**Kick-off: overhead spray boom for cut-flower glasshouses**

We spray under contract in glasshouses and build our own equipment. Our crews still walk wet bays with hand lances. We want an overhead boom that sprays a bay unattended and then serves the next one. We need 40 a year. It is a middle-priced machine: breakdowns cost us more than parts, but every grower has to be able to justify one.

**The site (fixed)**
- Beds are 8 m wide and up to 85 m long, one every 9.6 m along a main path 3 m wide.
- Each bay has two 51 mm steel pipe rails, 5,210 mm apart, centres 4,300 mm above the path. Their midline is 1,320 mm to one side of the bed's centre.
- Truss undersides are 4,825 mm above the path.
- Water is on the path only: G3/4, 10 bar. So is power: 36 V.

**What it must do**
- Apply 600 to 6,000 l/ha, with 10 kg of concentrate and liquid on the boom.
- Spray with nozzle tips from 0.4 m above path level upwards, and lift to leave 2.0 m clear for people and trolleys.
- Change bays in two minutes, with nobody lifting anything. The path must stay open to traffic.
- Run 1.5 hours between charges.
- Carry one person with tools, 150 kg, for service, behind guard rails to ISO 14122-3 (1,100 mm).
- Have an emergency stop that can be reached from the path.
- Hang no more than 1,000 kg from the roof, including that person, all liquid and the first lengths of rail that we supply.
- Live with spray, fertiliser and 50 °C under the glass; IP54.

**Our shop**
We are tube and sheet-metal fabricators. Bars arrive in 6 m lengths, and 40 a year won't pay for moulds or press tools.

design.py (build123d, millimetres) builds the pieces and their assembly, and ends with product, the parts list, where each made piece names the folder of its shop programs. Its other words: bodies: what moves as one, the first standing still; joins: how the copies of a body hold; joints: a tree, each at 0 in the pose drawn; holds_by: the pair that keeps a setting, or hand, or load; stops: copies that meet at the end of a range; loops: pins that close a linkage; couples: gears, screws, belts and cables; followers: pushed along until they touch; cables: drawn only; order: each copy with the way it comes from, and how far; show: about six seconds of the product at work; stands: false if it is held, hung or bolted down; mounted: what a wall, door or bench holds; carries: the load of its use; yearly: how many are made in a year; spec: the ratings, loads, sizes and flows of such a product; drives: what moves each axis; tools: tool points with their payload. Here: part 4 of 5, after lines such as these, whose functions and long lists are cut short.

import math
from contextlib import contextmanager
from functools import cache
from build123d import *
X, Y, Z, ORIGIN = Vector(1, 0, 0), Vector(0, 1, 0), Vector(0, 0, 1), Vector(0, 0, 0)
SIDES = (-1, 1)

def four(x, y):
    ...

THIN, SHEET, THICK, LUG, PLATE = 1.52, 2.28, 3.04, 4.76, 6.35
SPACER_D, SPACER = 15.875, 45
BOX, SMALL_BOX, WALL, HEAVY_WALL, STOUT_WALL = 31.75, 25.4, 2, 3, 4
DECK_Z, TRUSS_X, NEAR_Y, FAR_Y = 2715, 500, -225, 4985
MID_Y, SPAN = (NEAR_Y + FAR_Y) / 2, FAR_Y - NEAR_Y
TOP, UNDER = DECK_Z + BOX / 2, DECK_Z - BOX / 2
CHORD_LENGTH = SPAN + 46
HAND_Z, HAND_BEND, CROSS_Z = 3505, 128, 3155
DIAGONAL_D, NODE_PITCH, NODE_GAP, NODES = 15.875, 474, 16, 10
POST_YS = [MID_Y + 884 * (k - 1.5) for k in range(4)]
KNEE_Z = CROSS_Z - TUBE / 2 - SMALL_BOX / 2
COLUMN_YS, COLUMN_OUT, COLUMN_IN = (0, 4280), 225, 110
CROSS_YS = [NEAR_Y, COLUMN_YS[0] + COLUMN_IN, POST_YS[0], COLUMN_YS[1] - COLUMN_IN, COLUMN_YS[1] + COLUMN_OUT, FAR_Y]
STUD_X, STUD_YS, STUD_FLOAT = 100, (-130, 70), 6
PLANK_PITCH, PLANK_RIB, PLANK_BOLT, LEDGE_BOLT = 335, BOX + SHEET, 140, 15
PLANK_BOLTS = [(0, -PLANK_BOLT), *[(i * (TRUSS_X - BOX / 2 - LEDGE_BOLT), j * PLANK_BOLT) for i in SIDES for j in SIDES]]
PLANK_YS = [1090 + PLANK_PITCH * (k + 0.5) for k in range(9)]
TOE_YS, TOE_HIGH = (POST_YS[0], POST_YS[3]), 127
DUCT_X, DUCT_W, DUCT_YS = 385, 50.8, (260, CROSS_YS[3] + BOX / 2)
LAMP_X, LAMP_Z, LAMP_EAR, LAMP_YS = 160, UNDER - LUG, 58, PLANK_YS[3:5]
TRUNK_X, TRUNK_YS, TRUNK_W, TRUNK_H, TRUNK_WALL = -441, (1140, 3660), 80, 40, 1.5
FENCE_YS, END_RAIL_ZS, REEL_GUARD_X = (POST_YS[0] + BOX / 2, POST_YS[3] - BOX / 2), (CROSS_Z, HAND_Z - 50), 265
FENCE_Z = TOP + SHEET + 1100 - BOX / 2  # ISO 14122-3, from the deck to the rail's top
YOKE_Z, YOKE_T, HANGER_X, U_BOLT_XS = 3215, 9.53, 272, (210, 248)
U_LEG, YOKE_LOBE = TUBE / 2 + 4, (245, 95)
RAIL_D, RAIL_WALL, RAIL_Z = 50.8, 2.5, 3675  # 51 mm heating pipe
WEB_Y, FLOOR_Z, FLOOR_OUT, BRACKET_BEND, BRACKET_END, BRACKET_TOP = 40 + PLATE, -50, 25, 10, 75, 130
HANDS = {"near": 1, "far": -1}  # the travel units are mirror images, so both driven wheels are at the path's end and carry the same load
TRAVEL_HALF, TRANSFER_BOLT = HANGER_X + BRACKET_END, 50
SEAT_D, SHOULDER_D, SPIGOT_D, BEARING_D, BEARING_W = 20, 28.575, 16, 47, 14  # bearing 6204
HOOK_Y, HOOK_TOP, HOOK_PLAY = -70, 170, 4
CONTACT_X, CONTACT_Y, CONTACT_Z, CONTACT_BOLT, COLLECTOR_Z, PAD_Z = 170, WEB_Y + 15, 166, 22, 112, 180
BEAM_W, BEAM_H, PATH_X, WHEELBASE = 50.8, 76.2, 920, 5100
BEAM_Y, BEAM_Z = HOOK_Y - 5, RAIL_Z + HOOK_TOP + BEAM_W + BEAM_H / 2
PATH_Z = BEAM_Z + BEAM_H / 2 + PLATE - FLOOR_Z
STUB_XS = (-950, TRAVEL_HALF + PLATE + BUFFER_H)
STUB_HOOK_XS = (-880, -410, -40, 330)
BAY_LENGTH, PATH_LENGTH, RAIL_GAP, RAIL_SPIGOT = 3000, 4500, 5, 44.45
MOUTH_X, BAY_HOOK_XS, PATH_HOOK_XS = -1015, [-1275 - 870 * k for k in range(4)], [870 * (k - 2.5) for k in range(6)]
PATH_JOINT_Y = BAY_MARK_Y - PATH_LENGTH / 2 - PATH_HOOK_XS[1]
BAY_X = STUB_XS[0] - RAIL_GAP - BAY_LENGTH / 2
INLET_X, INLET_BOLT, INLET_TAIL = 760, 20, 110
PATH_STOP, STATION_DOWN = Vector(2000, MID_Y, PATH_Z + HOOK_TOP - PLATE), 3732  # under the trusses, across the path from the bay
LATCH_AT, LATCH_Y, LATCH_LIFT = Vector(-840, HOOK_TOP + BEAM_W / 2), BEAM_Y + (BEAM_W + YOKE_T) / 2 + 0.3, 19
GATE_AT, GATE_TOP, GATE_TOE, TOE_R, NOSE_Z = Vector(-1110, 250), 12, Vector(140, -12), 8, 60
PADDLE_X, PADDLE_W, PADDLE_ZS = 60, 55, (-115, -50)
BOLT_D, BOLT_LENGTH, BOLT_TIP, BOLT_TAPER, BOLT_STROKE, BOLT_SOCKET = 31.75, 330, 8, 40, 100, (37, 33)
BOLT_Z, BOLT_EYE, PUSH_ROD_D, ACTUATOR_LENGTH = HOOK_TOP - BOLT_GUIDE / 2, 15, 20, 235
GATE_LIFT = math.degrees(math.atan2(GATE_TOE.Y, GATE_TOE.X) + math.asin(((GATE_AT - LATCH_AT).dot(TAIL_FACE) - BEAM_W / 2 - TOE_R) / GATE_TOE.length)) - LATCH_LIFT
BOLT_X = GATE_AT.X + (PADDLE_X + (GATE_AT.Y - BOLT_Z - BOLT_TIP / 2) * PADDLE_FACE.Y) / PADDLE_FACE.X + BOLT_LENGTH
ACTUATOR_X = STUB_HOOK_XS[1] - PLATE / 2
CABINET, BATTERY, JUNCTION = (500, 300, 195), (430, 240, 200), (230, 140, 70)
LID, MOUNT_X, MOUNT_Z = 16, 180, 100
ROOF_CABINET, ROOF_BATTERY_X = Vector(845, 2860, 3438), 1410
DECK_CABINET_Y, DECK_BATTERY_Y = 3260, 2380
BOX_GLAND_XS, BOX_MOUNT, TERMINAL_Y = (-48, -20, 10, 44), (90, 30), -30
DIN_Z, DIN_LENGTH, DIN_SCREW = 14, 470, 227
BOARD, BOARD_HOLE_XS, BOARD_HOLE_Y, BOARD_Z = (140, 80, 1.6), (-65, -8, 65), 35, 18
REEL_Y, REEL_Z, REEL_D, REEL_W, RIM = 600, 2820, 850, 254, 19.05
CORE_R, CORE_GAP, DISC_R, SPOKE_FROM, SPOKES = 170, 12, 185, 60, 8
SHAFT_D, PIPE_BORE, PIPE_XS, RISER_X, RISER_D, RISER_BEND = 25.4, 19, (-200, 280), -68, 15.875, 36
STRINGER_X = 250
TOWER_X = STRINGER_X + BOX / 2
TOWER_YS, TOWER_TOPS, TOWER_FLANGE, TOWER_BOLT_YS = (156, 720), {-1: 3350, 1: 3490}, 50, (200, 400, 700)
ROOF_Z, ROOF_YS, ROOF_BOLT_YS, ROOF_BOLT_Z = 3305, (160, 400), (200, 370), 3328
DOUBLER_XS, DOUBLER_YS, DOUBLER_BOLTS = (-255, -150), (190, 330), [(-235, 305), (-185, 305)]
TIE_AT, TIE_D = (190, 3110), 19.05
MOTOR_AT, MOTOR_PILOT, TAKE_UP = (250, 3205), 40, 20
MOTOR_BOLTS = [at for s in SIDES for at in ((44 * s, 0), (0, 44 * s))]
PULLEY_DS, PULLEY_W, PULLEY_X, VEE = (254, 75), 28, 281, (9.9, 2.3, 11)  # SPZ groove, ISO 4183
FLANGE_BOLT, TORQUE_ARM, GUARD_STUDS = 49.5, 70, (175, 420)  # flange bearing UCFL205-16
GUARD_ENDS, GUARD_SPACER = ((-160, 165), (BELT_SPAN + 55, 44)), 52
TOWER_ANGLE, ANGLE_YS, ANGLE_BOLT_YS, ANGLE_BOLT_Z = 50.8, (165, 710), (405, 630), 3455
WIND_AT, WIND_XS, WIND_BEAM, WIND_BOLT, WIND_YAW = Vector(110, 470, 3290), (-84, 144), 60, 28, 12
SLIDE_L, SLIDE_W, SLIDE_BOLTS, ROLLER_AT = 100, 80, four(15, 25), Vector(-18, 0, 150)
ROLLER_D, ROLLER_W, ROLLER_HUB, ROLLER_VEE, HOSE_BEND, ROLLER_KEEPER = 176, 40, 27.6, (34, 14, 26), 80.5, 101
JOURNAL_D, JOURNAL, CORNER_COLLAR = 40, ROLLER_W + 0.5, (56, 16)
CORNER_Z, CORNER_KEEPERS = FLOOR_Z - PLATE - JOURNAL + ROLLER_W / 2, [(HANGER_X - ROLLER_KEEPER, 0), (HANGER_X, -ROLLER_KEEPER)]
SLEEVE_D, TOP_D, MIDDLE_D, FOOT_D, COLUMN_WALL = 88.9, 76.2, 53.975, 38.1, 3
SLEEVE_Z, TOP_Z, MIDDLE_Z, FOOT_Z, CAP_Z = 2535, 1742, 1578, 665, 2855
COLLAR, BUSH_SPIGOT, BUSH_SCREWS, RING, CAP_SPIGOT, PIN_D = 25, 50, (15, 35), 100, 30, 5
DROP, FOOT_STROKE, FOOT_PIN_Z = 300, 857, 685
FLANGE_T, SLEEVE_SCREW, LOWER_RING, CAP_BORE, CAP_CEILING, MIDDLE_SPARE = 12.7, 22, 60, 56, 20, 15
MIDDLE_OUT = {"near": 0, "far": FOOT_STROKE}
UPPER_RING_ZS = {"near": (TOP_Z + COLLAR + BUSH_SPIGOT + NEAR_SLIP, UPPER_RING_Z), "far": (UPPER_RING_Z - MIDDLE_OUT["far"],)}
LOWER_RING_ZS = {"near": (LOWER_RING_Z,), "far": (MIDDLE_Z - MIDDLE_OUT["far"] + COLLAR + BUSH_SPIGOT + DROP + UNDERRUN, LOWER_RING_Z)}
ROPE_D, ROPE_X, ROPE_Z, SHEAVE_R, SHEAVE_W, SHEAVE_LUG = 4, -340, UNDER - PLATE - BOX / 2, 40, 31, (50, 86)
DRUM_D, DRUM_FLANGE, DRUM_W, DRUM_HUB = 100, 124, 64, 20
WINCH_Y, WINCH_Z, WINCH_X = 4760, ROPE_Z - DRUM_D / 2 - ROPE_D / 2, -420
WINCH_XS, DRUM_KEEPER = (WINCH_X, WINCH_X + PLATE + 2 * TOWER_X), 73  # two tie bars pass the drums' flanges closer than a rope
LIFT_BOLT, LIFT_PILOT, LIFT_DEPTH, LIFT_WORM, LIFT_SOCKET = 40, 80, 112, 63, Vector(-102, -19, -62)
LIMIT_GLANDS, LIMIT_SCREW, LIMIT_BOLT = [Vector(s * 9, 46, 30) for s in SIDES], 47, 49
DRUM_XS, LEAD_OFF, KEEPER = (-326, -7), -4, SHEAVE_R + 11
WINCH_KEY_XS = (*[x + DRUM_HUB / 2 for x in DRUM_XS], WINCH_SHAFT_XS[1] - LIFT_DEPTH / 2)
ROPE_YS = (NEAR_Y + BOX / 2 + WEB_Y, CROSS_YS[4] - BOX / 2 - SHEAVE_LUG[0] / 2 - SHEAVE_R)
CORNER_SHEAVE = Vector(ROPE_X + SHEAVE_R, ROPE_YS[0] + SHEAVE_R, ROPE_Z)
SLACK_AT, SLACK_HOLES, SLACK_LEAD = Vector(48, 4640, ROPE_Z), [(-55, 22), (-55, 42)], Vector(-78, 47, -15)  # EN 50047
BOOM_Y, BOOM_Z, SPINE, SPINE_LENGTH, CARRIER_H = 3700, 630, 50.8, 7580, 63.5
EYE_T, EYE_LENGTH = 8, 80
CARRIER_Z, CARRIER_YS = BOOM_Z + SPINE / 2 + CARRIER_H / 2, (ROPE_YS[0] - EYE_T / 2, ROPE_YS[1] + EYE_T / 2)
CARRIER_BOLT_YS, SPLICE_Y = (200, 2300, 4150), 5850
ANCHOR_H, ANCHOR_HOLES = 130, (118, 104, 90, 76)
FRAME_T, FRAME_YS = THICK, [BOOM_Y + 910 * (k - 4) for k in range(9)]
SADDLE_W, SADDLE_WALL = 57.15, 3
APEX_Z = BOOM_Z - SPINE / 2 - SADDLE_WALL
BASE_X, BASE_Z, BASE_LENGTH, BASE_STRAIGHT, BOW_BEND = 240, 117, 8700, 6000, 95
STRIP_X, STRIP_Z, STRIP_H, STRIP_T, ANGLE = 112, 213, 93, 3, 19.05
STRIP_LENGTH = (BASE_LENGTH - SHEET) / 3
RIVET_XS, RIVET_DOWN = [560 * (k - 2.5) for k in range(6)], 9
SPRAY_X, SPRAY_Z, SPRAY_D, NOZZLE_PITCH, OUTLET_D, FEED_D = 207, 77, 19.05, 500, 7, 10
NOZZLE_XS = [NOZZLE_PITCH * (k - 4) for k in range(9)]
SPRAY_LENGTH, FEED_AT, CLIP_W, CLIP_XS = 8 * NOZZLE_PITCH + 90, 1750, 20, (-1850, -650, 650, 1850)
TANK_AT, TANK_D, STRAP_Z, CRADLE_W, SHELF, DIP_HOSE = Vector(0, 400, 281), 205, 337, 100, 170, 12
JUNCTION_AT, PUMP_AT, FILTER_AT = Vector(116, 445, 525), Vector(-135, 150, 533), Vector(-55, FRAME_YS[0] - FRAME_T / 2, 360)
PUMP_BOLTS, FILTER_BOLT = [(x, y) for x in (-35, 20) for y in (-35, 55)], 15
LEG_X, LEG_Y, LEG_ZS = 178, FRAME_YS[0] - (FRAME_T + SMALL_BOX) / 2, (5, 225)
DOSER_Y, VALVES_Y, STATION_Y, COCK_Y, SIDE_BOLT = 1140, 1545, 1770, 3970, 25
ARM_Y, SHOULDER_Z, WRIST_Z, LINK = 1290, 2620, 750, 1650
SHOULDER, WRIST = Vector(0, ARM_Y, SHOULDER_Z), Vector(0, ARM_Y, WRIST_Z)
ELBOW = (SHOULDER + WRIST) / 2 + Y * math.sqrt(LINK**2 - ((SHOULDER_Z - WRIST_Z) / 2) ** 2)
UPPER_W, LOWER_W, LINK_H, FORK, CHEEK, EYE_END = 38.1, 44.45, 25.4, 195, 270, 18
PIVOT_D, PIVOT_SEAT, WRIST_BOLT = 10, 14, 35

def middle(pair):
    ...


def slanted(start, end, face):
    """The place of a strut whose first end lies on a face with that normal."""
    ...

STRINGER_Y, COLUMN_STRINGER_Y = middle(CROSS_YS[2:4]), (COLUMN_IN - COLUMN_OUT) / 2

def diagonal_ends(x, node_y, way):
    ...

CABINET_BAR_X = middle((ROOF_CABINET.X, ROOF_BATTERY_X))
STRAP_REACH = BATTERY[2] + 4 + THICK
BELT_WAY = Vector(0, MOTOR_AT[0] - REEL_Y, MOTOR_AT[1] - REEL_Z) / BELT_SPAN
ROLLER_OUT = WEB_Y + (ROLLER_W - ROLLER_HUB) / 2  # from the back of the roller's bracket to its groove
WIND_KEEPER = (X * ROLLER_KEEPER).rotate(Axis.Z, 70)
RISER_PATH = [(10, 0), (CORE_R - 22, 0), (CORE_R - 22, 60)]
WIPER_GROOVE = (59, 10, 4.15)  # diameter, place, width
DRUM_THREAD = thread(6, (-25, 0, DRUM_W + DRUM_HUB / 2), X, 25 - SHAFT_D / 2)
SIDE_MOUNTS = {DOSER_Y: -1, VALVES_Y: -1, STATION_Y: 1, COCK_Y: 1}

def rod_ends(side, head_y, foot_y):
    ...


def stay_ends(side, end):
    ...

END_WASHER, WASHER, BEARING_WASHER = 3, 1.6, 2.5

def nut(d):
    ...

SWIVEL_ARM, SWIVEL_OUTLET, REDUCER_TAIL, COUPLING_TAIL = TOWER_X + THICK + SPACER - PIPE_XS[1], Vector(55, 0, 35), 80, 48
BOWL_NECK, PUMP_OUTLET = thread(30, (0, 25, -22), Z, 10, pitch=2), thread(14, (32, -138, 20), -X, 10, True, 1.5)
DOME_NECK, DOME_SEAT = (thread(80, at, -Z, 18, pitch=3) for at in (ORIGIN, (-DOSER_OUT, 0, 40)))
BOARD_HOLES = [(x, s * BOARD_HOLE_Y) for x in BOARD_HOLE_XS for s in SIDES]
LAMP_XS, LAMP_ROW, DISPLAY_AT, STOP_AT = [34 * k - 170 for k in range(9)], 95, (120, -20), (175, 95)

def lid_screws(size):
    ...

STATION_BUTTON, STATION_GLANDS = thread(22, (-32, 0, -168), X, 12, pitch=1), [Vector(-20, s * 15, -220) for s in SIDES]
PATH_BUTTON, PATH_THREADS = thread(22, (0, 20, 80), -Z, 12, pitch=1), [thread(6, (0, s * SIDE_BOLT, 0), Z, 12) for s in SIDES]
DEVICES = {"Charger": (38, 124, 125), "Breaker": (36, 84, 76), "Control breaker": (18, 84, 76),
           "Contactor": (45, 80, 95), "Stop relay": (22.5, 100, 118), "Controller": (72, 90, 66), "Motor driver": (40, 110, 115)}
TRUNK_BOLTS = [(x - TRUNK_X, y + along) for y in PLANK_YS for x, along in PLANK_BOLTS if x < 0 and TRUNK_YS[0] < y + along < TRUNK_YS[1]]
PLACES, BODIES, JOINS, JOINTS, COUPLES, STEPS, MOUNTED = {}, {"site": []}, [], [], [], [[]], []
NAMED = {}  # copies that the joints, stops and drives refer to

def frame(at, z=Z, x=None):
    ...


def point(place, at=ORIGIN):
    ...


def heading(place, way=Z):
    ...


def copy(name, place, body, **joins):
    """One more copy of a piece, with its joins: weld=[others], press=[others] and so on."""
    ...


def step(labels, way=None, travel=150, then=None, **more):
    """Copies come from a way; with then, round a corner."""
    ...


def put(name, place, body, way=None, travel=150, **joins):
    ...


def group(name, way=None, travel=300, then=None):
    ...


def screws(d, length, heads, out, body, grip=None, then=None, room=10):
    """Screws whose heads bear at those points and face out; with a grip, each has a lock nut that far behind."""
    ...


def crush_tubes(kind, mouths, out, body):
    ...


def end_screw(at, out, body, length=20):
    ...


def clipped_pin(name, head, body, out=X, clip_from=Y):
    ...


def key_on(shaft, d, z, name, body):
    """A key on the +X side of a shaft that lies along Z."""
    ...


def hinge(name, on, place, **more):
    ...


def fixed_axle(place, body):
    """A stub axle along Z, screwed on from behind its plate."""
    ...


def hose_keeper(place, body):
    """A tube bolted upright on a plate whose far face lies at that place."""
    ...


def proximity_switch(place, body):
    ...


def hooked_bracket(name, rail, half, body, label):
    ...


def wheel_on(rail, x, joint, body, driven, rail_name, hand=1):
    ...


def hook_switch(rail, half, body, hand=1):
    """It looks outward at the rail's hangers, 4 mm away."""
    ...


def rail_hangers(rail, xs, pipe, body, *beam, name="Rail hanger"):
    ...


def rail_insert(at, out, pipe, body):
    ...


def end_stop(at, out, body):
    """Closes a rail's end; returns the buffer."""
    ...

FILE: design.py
def mounted_on_bars(place, body):
    screws(6, 35, [point(place, (x, y, -SMALL_BOX)) for x, y in four(MOUNT_X, MOUNT_Z)], -heading(place), body)


def device_row(drivers):
    """Each device on a cabinet's rail, with its place along it."""
    x, row = 10 - DIN_SCREW, []
    for name in [*list(DEVICES)[:-1], *["Motor driver"] * drivers]:
        row.append((name, x + DEVICES[name][0] / 2))
        x += DEVICES[name][0] + 4
    return row


def controls(cabinet, battery, body, drivers):
    out = heading(cabinet)
    crush_tubes("Cabinet", [point(place, at) for place in (cabinet, battery) for at in four(MOUNT_X, MOUNT_Z)], out, body)
    with group(f"{body} cabinet", out):
        put("Cabinet", cabinet, body)
        rail = put("Device rail", cabinet * Pos(0, 0, DIN_Z), body, out, 250)
        screws(4, 10, [point(cabinet, (s * DIN_SCREW, 0, DIN_Z + 1)) for s in SIDES], out, body)
        step([copy(name, cabinet * Pos(x, 0, DIN_Z), body, snap=[rail]) for name, x in device_row(drivers)], out, 250)
        put("Cabinet door", cabinet * Pos(0, 0, CABINET[2]), body, out)
        screws(4, 20, [point(cabinet, (x, y, CABINET[2] + LID - 5)) for x, y in lid_screws(CABINET)], out, body)
        put("Stop button", cabinet * Pos(*STOP_AT, CABINET[2] + LID), body, out, 60)
    mounted_on_bars(cabinet, body)
    put("Battery", battery, body, Z, 300)
    mounted_on_bars(battery, body)


ENDS = {"near": Location((0, NEAR_Y, 0)), "far": Location((0, FAR_Y, 0), (0, 0, 180))}  # +Y points inboard
COLUMNS = {"near": Location((0, COLUMN_YS[0], 0)), "far": Location((0, COLUMN_YS[1], 0), (0, 0, 180))}
SHEAVES = {"near sheave": frame((-SHEAVE_R, ROPE_YS[0], ROPE_Z - SHEAVE_R), -Y),
           "corner sheave": frame(CORNER_SHEAVE, -Z),
           "far sheave": frame((0, ROPE_YS[1] + SHEAVE_R, ROPE_Z - SHEAVE_R), X)}
NEAR_SLACK, FAR_SLACK = frame((ROPE_X - 27, CROSS_YS[1], ROPE_Z), X), frame(SLACK_AT, X)
TRUNK = Pos(TRUNK_X, 0, TOP + SHEET)
KNEE_X = BOX / 2 + SMALL_BOX / 2
DECK_CABINET, DECK_BATTERY = (frame((KNEE_X + SMALL_BOX / 2 - TRUSS_X, y, KNEE_Z - MOUNT_Z), X) for y in (DECK_CABINET_Y, DECK_BATTERY_Y))
HIGH_CABINET, HIGH_BATTERY = (frame((x, ROOF_CABINET.Y, ROOF_CABINET.Z), -Y) for x in (ROOF_CABINET.X, ROOF_BATTERY_X))
REEL, WINCH, BOOM_BOX = frame((0, REEL_Y, REEL_Z), X), frame((0, WINCH_Y, WINCH_Z), X, Z), frame(JUNCTION_AT, X)
REEL_DRIVE, RISER = frame((-TOWER_X, *MOTOR_AT), -X, -Y), frame((RISER_X, REEL_Y, REEL_Z), X, Z)
LIFT_DRIVE, LIMIT = frame((WINCH_XS[1] + PLATE, WINCH_Y, WINCH_Z), -X, -Z), frame((WINCH_X, WINCH_Y, WINCH_Z), -X, -Y)
RELIEF = frame(PUMP_AT + Vector(PUMP_OUTLET["from"]), X)
WIND_ROLLER, CORNER_ROLLER = Location(WIND_AT, (0, 0, WIND_YAW)) * frame(ROLLER_AT, X), Pos(HANGER_X, NEAR_Y, RAIL_Z + CORNER_Z)
INLET = frame((INLET_X, NEAR_Y + BEAM_Y - BEAM_W / 2, RAIL_Z + CORNER_Z), -Y)


def lengthwise(x, y, z):
    return frame((x, y, z), Z, Y)


def weld_carriage():
    """TIG welded in a jig."""
    body, chords, hoops, posts = "carriage", {}, {}, {}
    members = [copy("Cross member", Pos(0, y, DECK_Z), body) for y in CROSS_YS]
    tubes = [copy("Cross tube", Pos(0, y, CROSS_Z), body) for y in (NEAR_Y, FAR_Y)]
    braces = [copy("Vee brace", end * frame(Z * TOP, -Y), body, weld=[tube]) for end, tube in zip(ENDS.values(), tubes)]
    for s in SIDES:
        x = s * TRUSS_X
        with group(f"side truss {s + 2}", X if s > 0 else None):
            chords[s] = put("Side chord", lengthwise(x, MID_Y, DECK_Z), body, weld=members)
            lower = copy("Lower chord", frame((x, MID_Y, UNDER), X), body, weld=[chords[s]])
            nodes = [MID_Y + NODE_PITCH * (k - (NODES - 1) / 2) for k in range(NODES)]
            step([copy("Truss diagonal", slanted(*diagonal_ends(x, y, way), Z).location, body, weld=[chords[s], lower]) for y in nodes for way in SIDES], X, 50)
            step([lower], -Z)
            posts[s] = step([copy("Post", frame((x, y, TOP), Y, Z), body, weld=[chords[s]]) for y in POST_YS], Z)
            hoops[s] = []
            for k, way in enumerate((1, -1)):
                hoops[s].append(put("Hand rail", frame((x, MID_Y, TOP), X * way, Y * way), body, Z, weld=[chords[s], tubes[k], braces[k], *posts[s][2 * k:2 * k + 2], *hoops[s]]))
        if s < 0:
            step(members + tubes, X)
            step(braces, X)
    stringer = put("Deck stringer", lengthwise(0, STRINGER_Y, DECK_Z - BOX), body, -Z, 300, weld=members[2:4])
    step([copy("Reel stringer", frame((s * STRINGER_X, middle(CROSS_YS[1:3]), DECK_Z), Z * s, Y), body, weld=members[1:3]) for s in SIDES], -Z, 300)
    stringers = [step([copy("Column stringer", column * lengthwise(s * STUD_X, COLUMN_STRINGER_Y, DECK_Z), body, weld=pair) for s in SIDES], -Z, 300)
                 for column, pair in zip(COLUMNS.values(), (members[:2], members[3:5]))]
    step([copy("Deck ledge", frame((s * (TRUSS_X - BOX / 2), PLANK_YS[4], TOP), -Z, Y * -s), body, weld=[chords[s]]) for s in SIDES], -Z, 400)
    step([copy("Lamp arm", Pos(0, y, LAMP_Z), body, weld=[stringer]) for y in LAMP_YS], -Z, 300)
    crush_tubes("Deck", [(0, y - PLANK_BOLT, TOP) for y in PLANK_YS], Z, body)
    step([copy("Deck plank", Pos(0, y, TOP), body) for y in PLANK_YS], Z, 900)
    for end, y, pair in zip(SIDES, FENCE_YS, ([posts[s][k] for s in SIDES] for k in (0, 3))):
        rails = step([copy("End rail", Pos(0, y + end * SMALL_BOX / 2, z), body, weld=pair) for z in END_RAIL_ZS], Y * end)
        if end < 0:
            step([copy("Reel guard", frame((0, y + SHEET, TOP), -Y), body, weld=[members[2], rails[0], *pair])], Y, 10, Z * 900)
        else:
            put("End board", frame((0, y, TOP + SHEET), -Y), body, -Y, weld=pair)
    put("Long knee rail", lengthwise(KNEE_X - TRUSS_X, MID_Y, KNEE_Z), body, -Y, 5400, weld=[*hoops[-1], *posts[-1]])
    put("Cabinet rail", lengthwise(KNEE_X - TRUSS_X, POST_YS[2], KNEE_Z - 2 * MOUNT_Z), body, X, weld=posts[-1][1:])
    put("Short knee rail", lengthwise(KNEE_X + TRUSS_X, MID_Y, KNEE_Z), body, X, weld=posts[1])
    for s in SIDES:
        put("Toe board", lengthwise(s * (TRUSS_X + BOX / 2 + 1.5), middle(TOE_YS), TOP - 10 + TOE_HIGH / 2), body, X * s, weld=[chords[s], *posts[s]])
    top_rails = []
    for s in SIDES:
        fence = step([copy("Fence post", frame((s * TRUSS_X, y, HAND_Z), Y, Z), body, weld=[hoops[s][k > 1]]) for k, y in enumerate(POST_YS)], Z)
        top_rails.append(put("Top rail", lengthwise(s * TRUSS_X, MID_Y, FENCE_Z), body, Z, weld=fence))
    for end, y in zip(SIDES, FENCE_YS):
        put("End rail", Pos(0, y + end * SMALL_BOX / 2, FENCE_Z + (BOX - SMALL_BOX) / 2), body, Z, weld=top_rails)
        step([copy("Small plug", frame((s * TRUSS_X, y + end * BOX, FENCE_Z), Y * end), body, press=[rail]) for s, rail in zip(SIDES, top_rails)], Y * end, 40)
    put("Cable duct", lengthwise(DUCT_X, middle(DUCT_YS), UNDER - SMALL_BOX / 2), body, -Z, 300, weld=members[2:4])
    NAMED["arm post"] = put("Arm post", frame(SHOULDER, X, Z), body, -Z, 300, weld=[stringer])
    step([copy(name, frame((x, WINCH_Y, WINCH_Z), X), body, weld=members[4:]) for name, x in zip(("Winch bearing plate", "Winch motor plate"), WINCH_XS)], -Z, 300)
    near, corner, far = SHEAVES.values()
    bridge = put("Sheave bridge", Pos(0, ROPE_YS[0], DECK_Z), body, -Z, 300, weld=stringers[0])
    arm = put("Sheave arm", lengthwise(0, far.position.Y, DECK_Z), body, -Z, 300, weld=[members[4]])
    for place, box in ((near, bridge), (far, arm)):
        step([copy("Sheave lug", place * Pos(0, 0, z), body, weld=[box]) for z in (-BOX / 2 - PLATE, BOX / 2)], -Z, 300)
    strap = put("Corner strap", corner * Pos(0, 0, -BOX / 2 - PLATE), body, -Z, 300, weld=members[:2])
    blocks = step([copy("Sheave arm", Pos(CORNER_SHEAVE.X, y, ROPE_Z), body, weld=[strap]) for y in CROSS_YS[:2]], -Z, 300)
    put("Corner strap", corner * Pos(0, 0, BOX / 2), body, -Z, 300, weld=blocks)
    put("Switch tab", NEAR_SLACK, body, -Z, 300, weld=[members[1]])
    put("Slack tab", FAR_SLACK, body, -Z, 300, weld=[members[4]])
    for end in SIDES:
        step([copy("Small plug", frame((s * TRUSS_X, MID_Y + end * CHORD_LENGTH / 2, DECK_Z), Y * end), body, press=[chords[s]]) for s in SIDES], Y * end, 40)


def fit_deck():
    body = "carriage"
    put("Work lamp", Pos(LAMP_X, middle(LAMP_YS), LAMP_Z), body, -Z, 300)
    screws(6, 20, [(LAMP_X - LAMP_EAR, y, LAMP_Z - 4) for y in LAMP_YS], -Z, body, 4 + LUG)
    bare = [Vector(x, y + along, TOP + SHEET) for y in PLANK_YS for x, along in PLANK_BOLTS if (x - TRUNK_X, y + along) not in TRUNK_BOLTS]
    for on_stringer, length, grip in ((True, 75, 2 * BOX), (False, 16, 3)):
        screws(6, length, [at for at in bare if on_stringer == (at.X == 0)], Z, body, grip + SHEET, room=TOE_HIGH)
    trunking = step([copy("Deck trunking", TRUNK, body)], Z, 50, X * 600 + Z * 850)
    screws(6, 16, [point(TRUNK, (x, y, TRUNK_WALL)) for x, y in TRUNK_BOLTS], Z, body, TRUNK_WALL + SHEET + 3, room=TOE_HIGH)
    step([copy("Trunking lid", TRUNK, body, snap=trunking)], Z, 50, X * 600 + Z * 850)
    controls(DECK_CABINET, DECK_BATTERY, body, 4)


def bearing_bolts(place, t):
    """Through a plate of thickness t, from behind."""
    out, spots = heading(place), [point(place, X * s * FLANGE_BOLT) for s in SIDES]
    step([copy("Bearing washer", frame(at - out * t, -out), "carriage") for at in spots], -out, 20)
    step([copy("Bearing bolt", frame(at - out * (t + BEARING_WASHER), -out), "carriage") for at in spots], -out, 55)
    step([copy(nut(14), frame(at + out * 13, out), "carriage") for at in spots], out, 40)


def shaft_screw(place, joint, z=30):
    put("Set screw", place * frame((0, SHAFT_D / 2 + 8, z), Y), joint, heading(place, Y), 450 if heading(place, Y).Z < -0.5 else 80)


def fit_sheave(joint, place):
    body, out = "carriage", heading(place)
    way = -X if joint == "corner sheave" else -Z
    put("Rope keeper", place * frame((0, KEEPER, -BOX / 2), X, Z), body, way, 100)
    with group(f"{joint} unit", way, 100):
        put("Sheave", place * Pos(0, 0, -SHEAVE_W / 2), joint)
        put("Sheave sleeve", place * Pos(0, 0, -BOX / 2), body, out, 40)
    for d, length, y in ((10, 60, 0), (6, 55, KEEPER)):
        screws(d, length, [point(place, (0, y, BOX / 2 + PLATE))], out, body, BOX + 2 * PLATE)
    hinge(joint, body, place)


def fit_winch():
    body, joint = "carriage", "winch"
    for name, place in SHEAVES.items():
        fit_sheave(name, place)
    proximity_switch(NEAR_SLACK, body)
    put("Slack switch", FAR_SLACK, body, -Z, 300)
    screws(4, 40, [point(FAR_SLACK, (x, y, -30)) for x, y in SLACK_HOLES], -X, body, 30 + THICK)
    step([copy("Tie bar", Pos(WINCH_XS[1] - TOWER_X, WINCH_Y + s * DRUM_KEEPER, WINCH_Z), body) for s in SIDES], -Z, 300)
    for x, out in ((WINCH_X, -X), (WINCH_XS[1] + PLATE, X)):
        screws(8, 20, [(x, WINCH_Y + s * DRUM_KEEPER, WINCH_Z) for s in SIDES], out, body)
    NAMED[joint] = step([copy("Lift gearmotor", LIFT_DRIVE, body), copy("Lift output sleeve", WINCH * Pos(0, 0, WINCH_XS[1] + PLATE), joint)], X)
    screws(8, 20, [point(LIFT_DRIVE, (x, y, PLATE)) for x, y in four(LIFT_BOLT, LIFT_BOLT)], -X, body)
    bearing = WINCH * Pos(0, 0, WINCH_X + PLATE)
    inner_ring, rotor = bearing * Rot(0, 0, 45), LIMIT * Rot(0, 0, 180)
    step([copy("Flange bearing", bearing, body), copy("Flange bearing ring", inner_ring, joint)], X, 80)
    bearing_bolts(bearing, PLATE)
    drums = [WINCH * Pos(0, 0, x - DRUM_W / 2) for x in DRUM_XS]
    step([copy("Rope drum", place, joint) for place in drums], -Z, 300)
    with group("keyed winch shaft", X, 1100):
        put("Winch shaft", Pos(0, WINCH_Y, WINCH_Z), joint)
        for x in WINCH_KEY_XS:
            key_on(WINCH, SHAFT_D, x, "Winch key", joint)
    for place in drums:
        shaft_screw(place * Rot(0, 0, 90), joint, DRUM_THREAD["from"][2])
    shaft_screw(inner_ring, joint)
    step([copy("Limit switch", LIMIT, body), copy("Limit switch rotor", rotor, joint)], -X)
    screws(6, 25, [point(LIMIT, (s * LIMIT_BOLT, 0, 8)) for s in SIDES], -X, body, 8 + PLATE)
    shaft_screw(rotor, joint, LIMIT_SCREW)
    hinge(joint, body, WINCH)


def weld_reel():
    """TIG welded in a fixture."""
    body = "reel"
    pipe = put("Reel pipe", Pos(0, REEL_Y, REEL_Z), body)
    put("Reel stub", frame((PIPE_XS[0], REEL_Y, REEL_Z), -X), body, -X, weld=[pipe])
    riser = put("Reel riser", RISER, body, Z, weld=[pipe])
    core = copy("Reel core", REEL * Rot(0, 0, 94 + CORE_GAP / 2), body)
    for s in SIDES:
        side = frame((s * REEL_W / 2, REEL_Y, REEL_Z), X * s)
        with group(f"reel flange {s + 2}", X * s):
            disc = put("Reel disc", side, body, weld=[pipe, core])
            level = side * Pos(0, 0, THICK + RIM / 2)
            spokes = step([copy("Reel spoke", level * Rot(0, 0, 360 * k / SPOKES), body, weld=[disc]) for k in range(SPOKES)], X * s)
            put("Reel rim", level, body, X * s, weld=spokes)
        if s < 0:
            step([core], X, 450)
    put("Hose coupling", frame(point(RISER, RISER_PATH[-1]), -Y), body, -Y, 30, clamp=[riser])


def fit_level_wind():
    body, bracket = "level wind", WIND_ROLLER * Pos(0, 0, -ROLLER_OUT)
    with group("level wind unit", Z, 400):
        NAMED[body] = step([copy("Level wind", Pos(0, WIND_AT.Y, WIND_AT.Z), "carriage"), copy("Wind slide", Pos(WIND_AT), body)])
        put("Roller bracket", bracket, body, Z)
        screws(6, 16, [WIND_AT + Vector(x, y, SLIDE_W / 2 + PLATE) for x, y in SLIDE_BOLTS], Z, body)
        axle = fixed_axle(bracket, body)
        put("Hose roller", WIND_ROLLER * Pos(0, 0, -ROLLER_W / 2), "hose roller", heading(bracket), 36)
        put("Shaft circlip", bracket * Pos(0, 0, WEB_Y + BEARING_W), body, heading(bracket), 15, snap=[axle])
        hose_keeper(bracket * Pos(WIND_KEEPER), body)
    for s in SIDES:
        screws(8, 20, [(s * (TOWER_X + THICK), WIND_AT.Y + y, WIND_AT.Z + z) for y, z in four(WIND_BOLT, WIND_BOLT)], X * s, "carriage")
    hinge("hose roller", body, WIND_ROLLER)


def fit_reel():
    body, outside = "carriage", TOWER_X + THICK
    for s in SIDES:
        crush_tubes("Stringer", [(s * TOWER_X, y, DECK_Z) for y in TOWER_BOLT_YS], X * s, body)
    with group("reel tower", Z, 1300):
        weld_reel()
        for s, name in zip(SIDES, ("Left tower plate", "Right tower plate")):
            bearing = frame((s * TOWER_X, REEL_Y, REEL_Z), X * -s, Y * s)
            with group(f"tower side {s + 2}", X * s):
                put(name, frame((s * (TOWER_X + THICK / 2) - THICK / 2, REEL_Y, REEL_Z), X), body)
                step([copy("Flange bearing", bearing, body), copy("Flange bearing ring", bearing, "reel")], X * -s, 80)
                bearing_bolts(bearing, THICK)
                if s < 0:
                    NAMED["reel motor"] = step([copy("Reel gearmotor", REEL_DRIVE, body), copy("Reel motor shaft", REEL_DRIVE, "reel motor"), copy("Reel motor cowl", REEL_DRIVE, body, press=["Reel gearmotor-1"])], X)[:2]
                    step([copy("Washer", REEL_DRIVE * Pos(x, y, THICK), body) for x, y in MOTOR_BOLTS], -X, 20)
                    screws(6, 16, [point(REEL_DRIVE, (x, y, THICK + WASHER)) for x, y in MOTOR_BOLTS], -X, body)
            shaft_screw(bearing, "reel")
            if s < 0:
                put("Tie bar", Pos(0, *TIE_AT), body, X, 600)
        with group("roof", Z, 300):
            put("Tower roof", Pos(0, ROOF_YS[0], ROOF_Z), body)
            put("Roof doubler", Pos(0, 0, ROOF_Z - THICK), body, -Z)
            screws(6, 16, [(x, y, ROOF_Z + THICK) for x, y in DOUBLER_BOLTS], Z, body, 2 * THICK)
        for s in SIDES:
            screws(6, 16, [(s * outside, y, ROOF_BOLT_Z) for y in ROOF_BOLT_YS], X * s, body, 2 * THICK)
            screws(8, 20, [(s * outside, *TIE_AT)], X * s, body)
        fit_level_wind()
        put("Guard back", frame((-outside - THIN, REEL_Y, REEL_Z), X, BELT_WAY), body, -X, 80)
        pulleys = []
        for name, joint, at in (("Reel pulley", "reel", (REEL_Y, REEL_Z)), ("Motor pulley", "reel motor", MOTOR_AT)):
            seat = frame((-PULLEY_X, *at), -X, Y if joint == "reel" else -Y)
            key_on(seat, SEAT_D, PULLEY_W / 2, "Short key", joint)
            pulleys.append(put(name, seat, joint, -X, 60))
            end_screw(point(seat, Z * PULLEY_W), -X, joint)
            hinge(joint, body, frame((0, *at), X))
        belt = copy("Belt", frame((-PULLEY_X - PULLEY_W / 2, REEL_Y, REEL_Z), X, BELT_WAY), body)
        step([belt], in_place="wound")
        COUPLES.append({"follows": "reel motor", "drive": "reel", "between": pulleys[::-1], "belt": belt})
        arm, swivel = Vector(outside, REEL_Y, REEL_Z + TORQUE_ARM), REEL * Pos(0, 0, PIPE_XS[1])
        put("Spacer", Pos(arm), body, X)
        step([copy("Swivel body", swivel, body), copy("Swivel rotor", swivel, "reel")], X)
        screws(8, 65, [arm + X * (SPACER + 5)], X, body, 5 + SPACER + THICK)
        put("Pressure reducer", frame(point(swivel, SWIVEL_OUTLET), Y, -X), body, Y, 30)
        put("Tower angle", frame((TOWER_X, ANGLE_YS[1], TOWER_TOPS[1]), -Z, -Y), body, Z)
        screws(6, 16, [(outside, y, ANGLE_BOLT_Z) for y in ANGLE_BOLT_YS], X, body, THICK + HEAVY_WALL, Y * -600)
    for s in SIDES:
        screws(8, 45, [(s * outside, y, DECK_Z) for y in TOWER_BOLT_YS], X * s, body, THICK + BOX, Z * -400)
    studs, cover = [Vector(-outside - THIN, REEL_Y, REEL_Z) + BELT_WAY * r for r in GUARD_STUDS], GUARD_SPACER + THIN
    step([copy("Guard spacer", frame(at, Z, -X), body) for at in studs], -X, 60)
    put("Belt guard", frame((-outside - THIN - cover, REEL_Y, REEL_Z), X, BELT_WAY), body, -X, 60)
    screws(8, 70, [at - X * cover for at in studs], -X, body, cover + THIN + THICK, Z * -800)


def eye_bolt(place, grip):
    put("Eye bolt", place, "carriage", Z, 60)
    put(nut(12), frame(point(place, Z * -grip), -Z), "carriage", -Z, 25)


def fit_column(end):
    at, top, mid, middle_z = COLUMNS[end], f"{end} top tube", f"{end} middle tube", MIDDLE_Z - MIDDLE_OUT[end]

    def tube(name, z, body):
        return put(name, at * frame(Z * z, Y, Z), body)

    def pins(r, z, body, *into):
        for s in SIDES:
            put("Spring pin", at * frame((0, s * r, z), Y * -s), body, heading(at, Y * s), 30, press=into)

    def bush_screws(name, r, zs, body):
        for s in SIDES:
            step([copy(name, at * frame((0, s * r, z), Y * s), body) for z in zs], heading(at, Y * s), 20)

    studs = [point(at, (s * STUD_X, y, TOP)) for s in SIDES for y in STUD_YS]
    crush_tubes("Stringer", studs, Z, "carriage")
    with group(f"{end} column", Z, 3000):
        stage, upper_rings = tube("Middle tube" if end == "near" else "Far middle tube", middle_z + COLLAR, mid), []
        for z in UPPER_RING_ZS[end]:
            upper_rings.append(put("Upper stop ring", at * Pos(0, 0, z), mid, Z, 1100))
            pins(MIDDLE_D / 2 + 5.5, z + RING / 2, mid, upper_rings[-1], stage)
        with group(f"{end} wiper bush", -Z, 1250):
            upper_bush = put("Upper bush", at * Pos(0, 0, TOP_Z), top)
            wiper = put("Wiper ring", at * Pos(0, 0, TOP_Z + WIPER_GROOVE[1] + WIPER_GROOVE[2] / 2), top, -Z, 30)
        with group(f"{end} foot", -Z, 1400):
            foot = tube("Foot tube" if end == "near" else "Far foot tube", FOOT_Z, "boom")
            for z in LOWER_RING_ZS[end]:
                pins(FOOT_D / 2 + 4, z + LOWER_RING / 2, "boom", put("Lower stop ring", at * Pos(0, 0, z), "boom", Z, 1000), foot)
        lower_bush = put("Lower bush", at * Pos(0, 0, middle_z), mid, -Z, 1100)
        bush_screws("Short set screw", MIDDLE_D / 2 - 0.3, [middle_z + COLLAR + z for z in BUSH_SCREWS], mid)
        with group(f"{end} head", Z, 1200):
            top_tube = tube("Top tube", TOP_Z + COLLAR, top)
            cap = put("Column cap", at * Pos(0, 0, CAP_Z), top, Z)
            pins(TOP_D / 2 - 0.3, CAP_Z - CAP_SPIGOT / 2, top, cap, top_tube)
            with group(f"{end} sleeve", -Z, 1200):
                sleeve = tube("Sleeve", SLEEVE_Z + COLLAR, "carriage")
                put("Sleeve flange", at * Pos(0, 0, TOP + SPACER), "carriage", Z, weld=[sleeve])
                mouth = put("Sleeve bush", at * Pos(0, 0, SLEEVE_Z), "carriage", -Z)
                seat = put("Sleeve bush", at * frame(Z * CAP_Z, -Z), "carriage", Z)
                bush_screws("Bush screw", SLEEVE_D / 2 - 0.5, (SLEEVE_Z + COLLAR + SLEEVE_SCREW, CAP_Z - COLLAR - SLEEVE_SCREW), "carriage")
        bush_screws("Set screw", TOP_D / 2 - 0.3, [TOP_Z + COLLAR + z for z in BUSH_SCREWS], top)
    step([copy("Spacer", frame(stud, X, Z), "carriage") for stud in studs], Y, 20)
    step([copy("Flange washer", Pos(stud + Z * (SPACER + FLANGE_T)), "carriage") for stud in studs], Z)
    screws(8, 110, [stud + Z * (SPACER + FLANGE_T + WASHER) for stud in studs], Z, "carriage", WASHER + FLANGE_T + SPACER + BOX)
    NAMED[end] = dict(foot=foot, cap=cap, seat=seat, mouth=mouth, wiper=wiper, middle_tube=stage, upper_bush=upper_bush, lower_bush=lower_bush, upper_ring=upper_rings[0])


def fit_corner_roller():
    seat = CORNER_ROLLER * Pos(0, 0, -ROLLER_W / 2)
    put("Corner axle", seat * Pos(0, 0, -CORNER_COLLAR[1]), "carriage", Z, 80)
    put("Set screw", seat * frame((0, BOX / 2 + 8, -CORNER_COLLAR[1] / 2), Y), "carriage", Y, 30)
    put("Corner roller", seat, "corner roller", Z, 80)
    hinge("corner roller", "carriage", CORNER_ROLLER)


def fit_yoke(end):
    at, body, rail, hand = ENDS[end], "carriage", ENDS[end] * Pos(0, 0, RAIL_Z), HANDS[end]
    with group(f"{end} yoke", Z, 20, heading(at, Y * -500)):
        yoke = put("Yoke plate", at * Pos(0, 0, YOKE_Z), body)
        step([copy("Yoke saddle", at * frame((s * middle(U_BOLT_XS), 0, YOKE_Z), X, -Z), body, weld=[yoke]) for s in SIDES], -Z)
        eye_bolt(at * Pos(0, 0, YOKE_Z + YOKE_T), YOKE_T)
        step([copy("Hanger", at * frame((s * HANGER_X, 0, YOKE_Z + YOKE_T), X, Z), body) for s in SIDES], Z)
        screws(12, 35, [point(at, (s * HANGER_X, 0, YOKE_Z)) for s in SIDES], -Z, body)
        if end == "near":
            fit_corner_roller()
        NAMED[f"{end} hooks"] = hooked_bracket("Travel bracket" if end == "near" else "Far travel bracket", rail, TRAVEL_HALF, body, f"{end} bracket")
        screws(12, 30, [point(rail, (s * HANGER_X, 0, FLOOR_Z)) for s in SIDES], Z, body)
        for x, y in CORNER_KEEPERS * (end == "near"):
            hose_keeper(rail * frame((x, y, FLOOR_Z), -Z), body)
    step([copy("U bolt", at * frame((s * x, 0, CROSS_Z), X), body) for s in SIDES for x in U_BOLT_XS], -Z, 110)
    step([copy(nut(8), at * Pos(*leg, YOKE_Z + YOKE_T), body) for x in U_BOLT_XS for leg in four(x, U_LEG)], Z, 30)
    hook_switch(rail, TRAVEL_HALF, body, hand)
    if end == "far":
        put("Charge collector", rail * Pos(CONTACT_X, CONTACT_Y, 0), body, heading(rail, Y), 40)
        screws(6, 16, [point(rail, (CONTACT_X + s * CONTACT_BOLT, WEB_Y - PLATE, COLLECTOR_Z)) for s in SIDES], heading(rail, -Y), body)
    wheel_on(rail, HANGER_X, f"{end} drive wheel", body, True, f"{end} stub", hand)
    wheel_on(rail, -HANGER_X, f"{end} idler", body, False, f"{end} stub", hand)


def path_rail(side, y):
    """A place on a path rail; +Y points inboard."""
    return frame((side * PATH_X, y, PATH_Z), Z, Y * side)


def by_rail(end, x, inboard, up):
    return point(ENDS[end], (0, inboard, RAIL_Z + up)) + X * x


def fit_lock(end):
    """The frame's half of an interlock: bolt, actuator and latch."""
    body, joint, inward = "transfer", f"{end} bolt", heading(ENDS[end], Y)
    bolt, actuator = frame(by_rail(end, BOLT_X, BEAM_Y, BOLT_Z), -X, Z), frame(by_rail(end, ACTUATOR_X, BEAM_Y, BOLT_Z), -X, -inward)
    NAMED[f"{end} actuator"] = step([copy("Bolt actuator", actuator, body), copy("Actuator rod", actuator, joint)], -inward)
    screws(10, 25, [point(actuator, Z * -PLATE)], X, body)
    NAMED[joint] = put("Lock bolt", bolt, joint, -X, 400)
    clipped_pin("Bolt pin", point(bolt, Z * BOLT_EYE) - inward * BOLT_D / 2, joint, -inward, -Z)
    pivot = by_rail(end, LATCH_AT.X, LATCH_Y, LATCH_AT.Y)
    NAMED[f"{end} latch"] = put("Rail latch", frame(pivot + Y * YOKE_T / 2, -Y) * Rot(0, 0, LATCH_LIFT), f"{end} latch", inward, 100)
    clipped_pin("Long pin", pivot + inward * (YOKE_T / 2 + 0.2), body, inward, Z)
    hinge(f"{end} latch", body, frame(pivot, -Y), range=[-LATCH_LIFT, 0])


def fit_gate(end):
    """The bay's half."""
    joint, inward, pivot = f"{end} gate", heading(ENDS[end], Y), by_rail(end, GATE_AT.X, LATCH_Y, GATE_AT.Y)
    opened = frame(pivot, -Y) * Rot(0, 0, -GATE_LIFT)
    with group(f"{end} gate leaf", -X, 70, inward * 200):
        NAMED[joint] = put("Bay gate", opened * Pos(0, 0, -YOKE_T / 2), joint)
        paddle = Pos(inward * (YOKE_T - PADDLE_W) / 2) * opened * frame(X * (PADDLE_X - PLATE), X, -Z)
        NAMED[f"{end} paddle"] = put("Gate paddle", paddle, joint, -inward, weld=[NAMED[joint]])
    clipped_pin("Long pin", pivot + inward * (YOKE_T / 2 + 0.2), "site", inward, Z)
    hinge(joint, "site", frame(pivot, Y), range=[round(-GATE_LIFT, 2), 0])

def fit_transfer():
    body = "transfer"
    with group("transfer frame", X, 2000):
        beams, stub_ends = [], {}
        for end, at in ENDS.items():
            with group(f"{end} rail stub", -Z if beams else None):
                beams.append(put("Cross beam", Pos(by_rail(end, 0, BEAM_Y, HOOK_TOP + BEAM_W / 2)), body, weld=NAMED.get("side beams", [])))
                stub = NAMED[f"{end} stub"] = copy("Rail stub", Pos(middle(STUB_XS), at.position.Y, RAIL_Z), body)
                guide = put("Bolt guide", Pos(by_rail(end, 0, BEAM_Y, BOLT_Z)), body, -Z, weld=beams[-1:])
                rail, xs = at * Pos(0, 0, RAIL_Z), [x * HANDS[end] for x in STUB_HOOK_XS]
                rail_hangers(rail, xs[:1], stub, body, guide, name="Guide hanger")
                rail_hangers(rail, xs[1:], stub, body, beams[-1])
                step([stub], heading(at, Y))
                stub_ends[end] = rail_insert(Vector(STUB_XS[1], at.position.Y, RAIL_Z), X, stub, body)
            if end == "near":
                NAMED["side beams"] = step([copy("Side beam", lengthwise(s * PATH_X, MID_Y, BEAM_Z), body, weld=beams) for s in SIDES], Z)
        put("Inlet bracket", INLET, body, -Y, weld=beams[:1])
        pad = ENDS["far"] * Pos(CONTACT_X, 0, RAIL_Z)
        put("Pad arm", pad * Pos(0, 0, PAD_Z), body, -Y, 200, weld=beams[1:])
        post = put("Cabinet post", frame((PATH_X, ROOF_CABINET.Y + SMALL_BOX + 19.05, BEAM_Z - BEAM_H / 2), X, -Z), body, -Z, weld=NAMED["side beams"][1:])
        bars = step([copy("Cabinet bar", Pos(CABINET_BAR_X, ROOF_CABINET.Y + SMALL_BOX / 2, ROOF_CABINET.Z + s * MOUNT_Z), body, weld=[post]) for s in SIDES], -Y)
        put("Battery strap", HIGH_BATTERY * frame((0, 8 - MOUNT_Z, STRAP_REACH), -Z), body, -Y, weld=bars[:1])
    put("Charge pad", pad * Pos(0, CONTACT_Y, 0), body, X, 300)
    screws(6, 16, [point(pad, (s * CONTACT_BOLT, CONTACT_Y, PAD_Z + PLATE)) for s in SIDES], Z, body)
    for end in ENDS:
        fit_lock(end)
    controls(HIGH_CABINET, HIGH_BATTERY, body, 3)
    put("Inlet valve", INLET, body, -Z, 100)
    screws(6, 16, [point(INLET, (0, s * INLET_BOLT, PLATE)) for s in SIDES], -Y, body)
    for s, side in zip(SIDES, ("left", "right")):
        for k, kind in zip(SIDES, ("idler", "drive wheel")):
            rail, joint = path_rail(s, MID_Y + k * WHEELBASE / 2), f"{side} {kind}"
            crush_tubes("Beam", [point(rail, (i * TRANSFER_BOLT, 0, FLOOR_Z - PLATE)) for i in SIDES], Z, body)
            NAMED[f"{joint} hooks"] = hooked_bracket("Drive bracket" if k > 0 else "Idler bracket", rail, BRACKET_END, body, f"{joint} bracket")
            screws(10, 100, [point(rail, (i * TRANSFER_BOLT, 0, FLOOR_Z)) for i in SIDES], Z, body, PLATE + BEAM_H)
            if k > 0:
                hook_switch(rail, BRACKET_END, body)
            wheel_on(rail, 0, joint, body, k > 0, f"{joint} rail")
    for end, stub_end in stub_ends.items():
        NAMED[f"{end} home buffer"] = end_stop(*stub_end, body)


def fit_rails():
    """The glasshouse's trusses hold the hangers."""
    # On site the rails hang first, and the wheels are rolled onto their open ends
    for s, side in zip(SIDES, ("left", "right")):
        pipes, rail_ends = [], []
        with group(f"{side} path rail", Y, 2 * PATH_LENGTH):
            for k, kind in zip(SIDES, ("idler", "drive wheel")):
                rail = path_rail(s, PATH_JOINT_Y + k * PATH_LENGTH / 2)
                with group(f"{side} {kind} rail", Y if pipes else None):
                    pipes.append(put("Path rail", rail, "site"))
                    NAMED[f"{side} {kind} rail"] = pipes[-1]
                    MOUNTED.extend(rail_hangers(rail, PATH_HOOK_XS, pipes[-1], "site"))
                    rail_ends.append(rail_insert(point(rail) + Y * k * PATH_LENGTH / 2, Y * k, pipes[-1], "site"))
                    if k < 0:
                        put("Rail spigot", path_rail(s, PATH_JOINT_Y) * Pos(0, 0, (RAIL_SPIGOT - RAIL_D) / 2 + RAIL_WALL), "site", Y, weld=pipes[:1])
        NAMED[f"{side} buffers"] = [end_stop(*rail_end, "site") for rail_end in rail_ends]
    for end, at in ENDS.items():
        rail = Pos(BAY_X, 0, RAIL_Z) * at
        with group(f"{end} bay rail", -X):
            pipe = put("Bay rail", rail, "site")
            hangers = rail_hangers(rail, [(x - BAY_X) * HANDS[end] for x in BAY_HOOK_XS], pipe, "site", name="Bay hanger")
            mouth = NAMED[f"{end} mouth"] = put("Mouth hanger", rail * frame(X * ((MOUTH_X - BAY_X) * HANDS[end] - YOKE_T / 2), X), "site", heading(at, -Y), weld=[pipe])
            MOUNTED.extend([mouth, *hangers])
            put("Gate beam", Pos(by_rail(end, 0, BEAM_Y, GATE_AT.Y)), "site", heading(at, -Y), weld=[mouth, hangers[0]])
            rail_end = rail_insert(point(rail) - X * BAY_LENGTH / 2, -X, pipe, "site")
            fit_gate(end)
        NAMED[f"{end} bay buffer"] = end_stop(*rail_end, "site")


def fit_path_stop():
    """Hung from the trusses beside the path, out of the boom's way."""
    body, face = "site", PATH_STOP + Vector(-BEAM_W / 2, 0, -STATION_DOWN)
    station = frame(face, -X, -Y)
    with group("path stop", X, 500):
        head = put("Post head", Pos(PATH_STOP), body)
        put("Stop post", frame(PATH_STOP, X, -Z), body, -Z, weld=[head])
        crush_tubes("Valve", [face + Z * (s * SIDE_BOLT) for s in SIDES], -X, body)
        put("Path station", station, body, -X)
        screws(6, 60, [face + Vector(BEAM_W, 0, s * SIDE_BOLT) for s in SIDES], X, body)
        put("Stop button", station * Pos(*PATH_BUTTON["from"]), body, -X, 60)
    MOUNTED.append(head)


def weld_truss():
    """The boom's lower part, TIG welded in a jig from the middle outward."""
    body = "boom"
    rails = [copy("Base rail", lengthwise(s * BASE_X, BOOM_Y, BASE_Z), body) for s in SIDES]
    bows = [copy("End bow", frame((0, BOOM_Y + end * BASE_STRAIGHT / 2, BASE_Z), Z, X * end), body, weld=rails) for end in SIDES]

    def tube_at(side, y):
        return rails[side > 0] if abs(y - BOOM_Y) < BASE_STRAIGHT / 2 else bows[y > BOOM_Y]

    frames = [copy("Boom frame", frame((0, y + FRAME_T / 2, BASE_Z), -Y), body, weld=sorted({tube_at(s, y) for s in SIDES})) for y in FRAME_YS]
    step(rails[:1])
    step(frames[1:-1], X + Z * 0.2)
    step(rails[1:], X - Z * 0.2)
    for end, bow in zip(SIDES, bows):
        with group(f"boom end {end + 2}", Y * end):
            step([bow])
            step([frames[0 if end < 0 else -1]], Y * -end, 700)
    step([copy("Frame saddle", lengthwise(0, y, APEX_Z), body, weld=[plate_copy]) for y, plate_copy in zip(FRAME_YS, frames)], Z)
    bays = [(k + 1, k) if k < len(frames) // 2 else (k, k + 1) for k in range(len(frames) - 1)]
    for s in SIDES:
        step([copy("Boom diagonal", slanted(*rod_ends(s, FRAME_YS[a], FRAME_YS[b]), Y).location, body, weld=[frames[a], frames[b]]) for a, b in bays], X * -s, 15, Z * -600)
        for end, bow in zip(SIDES, bows):
            put("Left stay" if s == end else "Right stay", slanted(*stay_ends(s, end), Y).location, body, (Y * end + Z * 0.05 + X * s).normalized(), 300, weld=[frames[0 if end < 0 else -1], bow])
    strips = []
    for s in SIDES:
        angles = []
        for k in (-1, 0, 1):
            y = BOOM_Y + k * STRIP_LENGTH
            under = [f for f, at in zip(frames, FRAME_YS) if abs(at - y) < STRIP_LENGTH / 2]
            angles.append(put("Strip angle", frame((s * (STRIP_X - WALL), y, STRIP_Z + WALL), -Z, Y * s), body, Z, 30, weld=under + angles[-1:]))
            strips.append(frame((s * (STRIP_X - WALL), y, STRIP_Z), X * -s, Y * -s))
        for end, bow, angle in zip(SIDES, bows, angles[::2]):
            put("End lug", frame((s * (STRIP_X - WALL), BOOM_Y + end * BASE_LENGTH / 2 + s * SHEET / 2, BASE_Z + BOX / 2), Y * -s, X * s), body, Y * end, weld=[bow, angle])
    for place in strips:
        step([copy("Drift strip", place, body)], heading(place) + Z, 60, Y * (6000 if place.position.Y > BOOM_Y else -6000))
        step([copy("Rivet", place * Pos(x, -RIVET_DOWN, STRIP_T), body) for x in RIVET_XS], heading(place), 20)
    return tube_at


def spray_pipe(side, end):
    return frame((side * SPRAY_X, BOOM_Y + end * len(NOZZLE_XS) * NOZZLE_PITCH / 2, SPRAY_Z), Z, Y * -end)


def fit_spray_pipes(tube_at):
    body = "boom"
    for s, end in four(1, 1):
        place = spray_pipe(s, end)
        with group(f"spray pipe {len(PLACES.get('Spray pipe', [])) + 1}", -Z):
            pipe = put("Spray pipe", place, body)
            for x in sorted([*NOZZLE_XS, FEED_AT], key=abs):
                at, out = lengthwise(*point(place, X * x)), heading(place, X * math.copysign(1, x))
                parts = [copy("Feed saddle" if x == FEED_AT else "Nozzle body", at, body, clamp=[pipe])]
                if x != FEED_AT:
                    parts.append(copy("Nozzle cap", at, body, snap=parts))
                step(parts, out, SPRAY_LENGTH / 2 - abs(x) + 50)
            for k in SIDES:
                put("Pipe cap", place * frame(X * k * SPRAY_LENGTH / 2, X * k), body, heading(place, X * k), 30, clamp=[pipe])
        toward = Vector(s * (BASE_X - SPRAY_X), 0, BASE_Z - SPRAY_Z)
        clips = [point(place, X * x) for x in CLIP_XS]
        step([copy("Pipe clip", frame(at - Y * CLIP_W / 2, Y, toward), body, clamp=[pipe, tube_at(s, at.Y)]) for at in clips], in_place="opened")


CARRIER_SEATS = [(0, y, BOOM_Z + SPINE / 2) for y in CARRIER_BOLT_YS]


def side_unit(y):
    return frame((SIDE_MOUNTS[y] * SPINE / 2, y, BOOM_Z), Z, X * -SIDE_MOUNTS[y])


def equip_top_chord():
    body = "boom"
    chord = put("Top chord", lengthwise(0, 0, BOOM_Z), body)
    extension = put("Chord extension", lengthwise(0, 0, BOOM_Z), body, Y, weld=[chord])
    cradle = put("Tank cradle", frame(TANK_AT + Y * (TANK_D / 2 + THICK), -Y), body, -Z, weld=[chord])
    put("Cradle rib", frame(TANK_AT + Vector(-THICK / 2, TANK_D / 2 + THICK, 0), X), body, -Z, 400, weld=[chord, cradle])
    put("Box bracket", BOOM_BOX * Pos(0, 0, -THICK), body, X, weld=[chord])
    put("Pump bracket", frame((-SPINE / 2 - LUG, PUMP_AT.Y, PUMP_AT.Z), X), body, -X, weld=[chord])
    for end, tube in zip(SIDES, (chord, extension)):
        put("Large plug", frame((0, BOOM_Y + end * SPINE_LENGTH / 2, BOOM_Z), Y * end), body, Y * end, 40, press=[tube])
    crush_tubes("Chord", [(-SPINE / 2, y, BOOM_Z) for y in FRAME_YS], -X, body)
    crush_tubes("Chord", CARRIER_SEATS, Z, body)
    for y, side in SIDE_MOUNTS.items():
        crush_tubes("Valve", [(side * SPINE / 2, y + s * SIDE_BOLT, BOOM_Z) for s in SIDES], X * side, body)
    put("Junction box", BOOM_BOX, body, X)
    screws(6, 12, [point(BOOM_BOX, (x, y, -THICK)) for x, y in four(*BOX_MOUNT)], -X, body)
    put("Valve board", BOOM_BOX * Pos(0, 0, BOARD_Z), body, X)
    screws(3, 8, [point(BOOM_BOX, (x, y, BOARD_Z + BOARD[2])) for x, y in BOARD_HOLES], X, body)
    put("Junction lid", BOOM_BOX * Pos(0, 0, JUNCTION[2]), body, X)
    screws(4, 20, [point(BOOM_BOX, (x, y, JUNCTION[2] + LID - 5)) for x, y in lid_screws(JUNCTION)], X, body)
    tank = put("Tank", Pos(TANK_AT), body, -X, 300)
    step([copy("Tank strap", Pos(TANK_AT.X, TANK_AT.Y, STRAP_Z), body, clamp=[tank, cradle])], in_place="wound")


def fit_boom():
    body = "boom"
    with group("boom", -Z, 200):
        tube_at = weld_truss()
        put("Filter bracket", frame(FILTER_AT, -Y), body, -Y, 30, weld=["Boom frame-1"])
        leg = put("Boom leg", frame((LEG_X, LEG_Y, 0), X, Z), body, -Z, 300, weld=["Boom frame-1"])
        put("Leg plug", frame((LEG_X, LEG_Y, LEG_ZS[0]), -Z), body, -Z, 30, press=[leg])
        fit_spray_pipes(tube_at)
        with group("top chord", Z, 500):
            equip_top_chord()
        screws(8, 70, [(-SADDLE_W / 2, y, BOOM_Z) for y in FRAME_YS], -X, body)
        step([copy("Knob", frame((SADDLE_W / 2, y, BOOM_Z), X), body) for y in FRAME_YS], X, 30)
        with group("carrier", Z):
            NAMED["carrier"] = put("Carrier", lengthwise(0, 0, CARRIER_Z), body)
            for end, y in zip(SIDES, CARRIER_YS):
                put("Rope anchor", frame((0, y + LUG * (end > 0), BOOM_Z + SPINE / 2), -Y), body, Y * end, weld=[NAMED["carrier"]])
            crush_tubes("Carrier", CARRIER_SEATS, -Z, body)
            crush_tubes("Chord", [(-SPINE / 2, ARM_Y + s * WRIST_BOLT, CARRIER_Z) for s in SIDES], -X, body)
        screws(8, 130, [(0, y, CARRIER_Z + CARRIER_H / 2) for y in CARRIER_BOLT_YS], Z, body, CARRIER_H + SPINE)
        pump = [copy(name, Pos(PUMP_AT), body) for name in ("Pump housing", "Pump head", "Pump motor")]
        step([*pump, copy("Pump cowl", Pos(PUMP_AT), body, press=pump[2:])], -X, 200)
        screws(6, 16, [PUMP_AT + Vector(x, y, -LUG) for x, y in PUMP_BOLTS], -Z, body)
        put("Relief valve", RELIEF, body, X, 15)
        step([copy("Filter head", Pos(FILTER_AT), body), copy("Filter bowl", Pos(FILTER_AT), body)], Y, 60)
        screws(6, 12, [FILTER_AT + Vector(s * FILTER_BOLT, -SHEET, 0) for s in SIDES], -Y, body)
        step([copy("Doser body", side_unit(DOSER_Y), body), copy("Doser dome", side_unit(DOSER_Y) * Pos(*DOME_SEAT["from"]), body)], -X, 300)
        put("Valve bank", side_unit(VALVES_Y), body, -X, 300)
        put("Section cock", side_unit(COCK_Y), body, X, 300)
        put("Stop station", side_unit(STATION_Y), body, X, 300)
        put("Stop button", side_unit(STATION_Y) * frame(STATION_BUTTON["from"], -X), body, X, 60)
        for y, side in SIDE_MOUNTS.items():
            screws(6, 60, [(-side * SPINE / 2, y + s * SIDE_BOLT, BOOM_Z) for s in SIDES], X * -side, body)
    for y in COLUMN_YS:
        clipped_pin("Foot pin", Vector(SPINE / 2, y, FOOT_PIN_Z), body)
    for end, y in zip(SIDES, ROPE_YS):
        put("Rope eye", Pos(0, y, ANCHOR_Z), body, Z, 80)
        screws(6, 25, [(0, y + end * (EYE_T / 2 + LUG), ANCHOR_Z)], Y * end, body, EYE_T + LUG)


ANCHOR_Z = BOOM_Z + SPINE / 2 + ANCHOR_HOLES[-1]
LOWER_LINK, UPPER_LINK = frame(WRIST, X, ELBOW - WRIST), frame(ELBOW, X, SHOULDER - ELBOW)


def pivot_bushes(at, width, body, eye):
    for s in SIDES:
        put("Pivot bush", frame(at + X * s * (width / 2 + 3), X * -s), body, X * s, 30, press=[eye])


def fit_hose_arm():
    pivot_bushes(SHOULDER, BOX, "carriage", NAMED["arm post"])
    for s in SIDES:
        put("Wrist lug", frame(WRIST + X * (s * (SPINE + LUG) / 2 - LUG / 2), X), "boom", Z)
    screws(8, 70, [(SPINE / 2 + LUG, ARM_Y + s * WRIST_BOLT, CARRIER_Z) for s in SIDES], X, "boom", SPINE + 2 * LUG)
    for name, place, width, body, way in (("Lower link", LOWER_LINK, LOWER_W, "elbow", Z), ("Upper link", UPPER_LINK, UPPER_W, "shoulder", Y)):
        with group(name.lower(), way, 100, X * 900 - Z * 400 * way.Y):
            link = put(name, place, body)
            for s in SIDES:
                put("Link cheek", place * Location((LINK, 0, s * (width + LUG) / 2 - LUG / 2), (0, 0, 180)), body, X * s, weld=[link])
            pivot_bushes(point(place), width, body, link)
        step([copy("Hose tie", place * frame(X * (400 + 120 * k), X, Z), body, tie=[link]) for k in range(8)], in_place="tied")  # the free 400 mm at each end loops out as the arm folds
    for name, at, gap, body in (("Shoulder pin", SHOULDER, UPPER_W, "shoulder"), ("Elbow pin", ELBOW, LOWER_W, "elbow"), ("Long pin", WRIST, SPINE, "boom")):
        clipped_pin(name, at + X * (gap / 2 + LUG), body)


weld_carriage()
fit_deck()
fit_winch()
fit_reel()
for column_end in ENDS:
    fit_column(column_end)
    fit_yoke(column_end)
fit_transfer()
fit_rails()
fit_path_stop()
fit_boom()
fit_hose_arm()
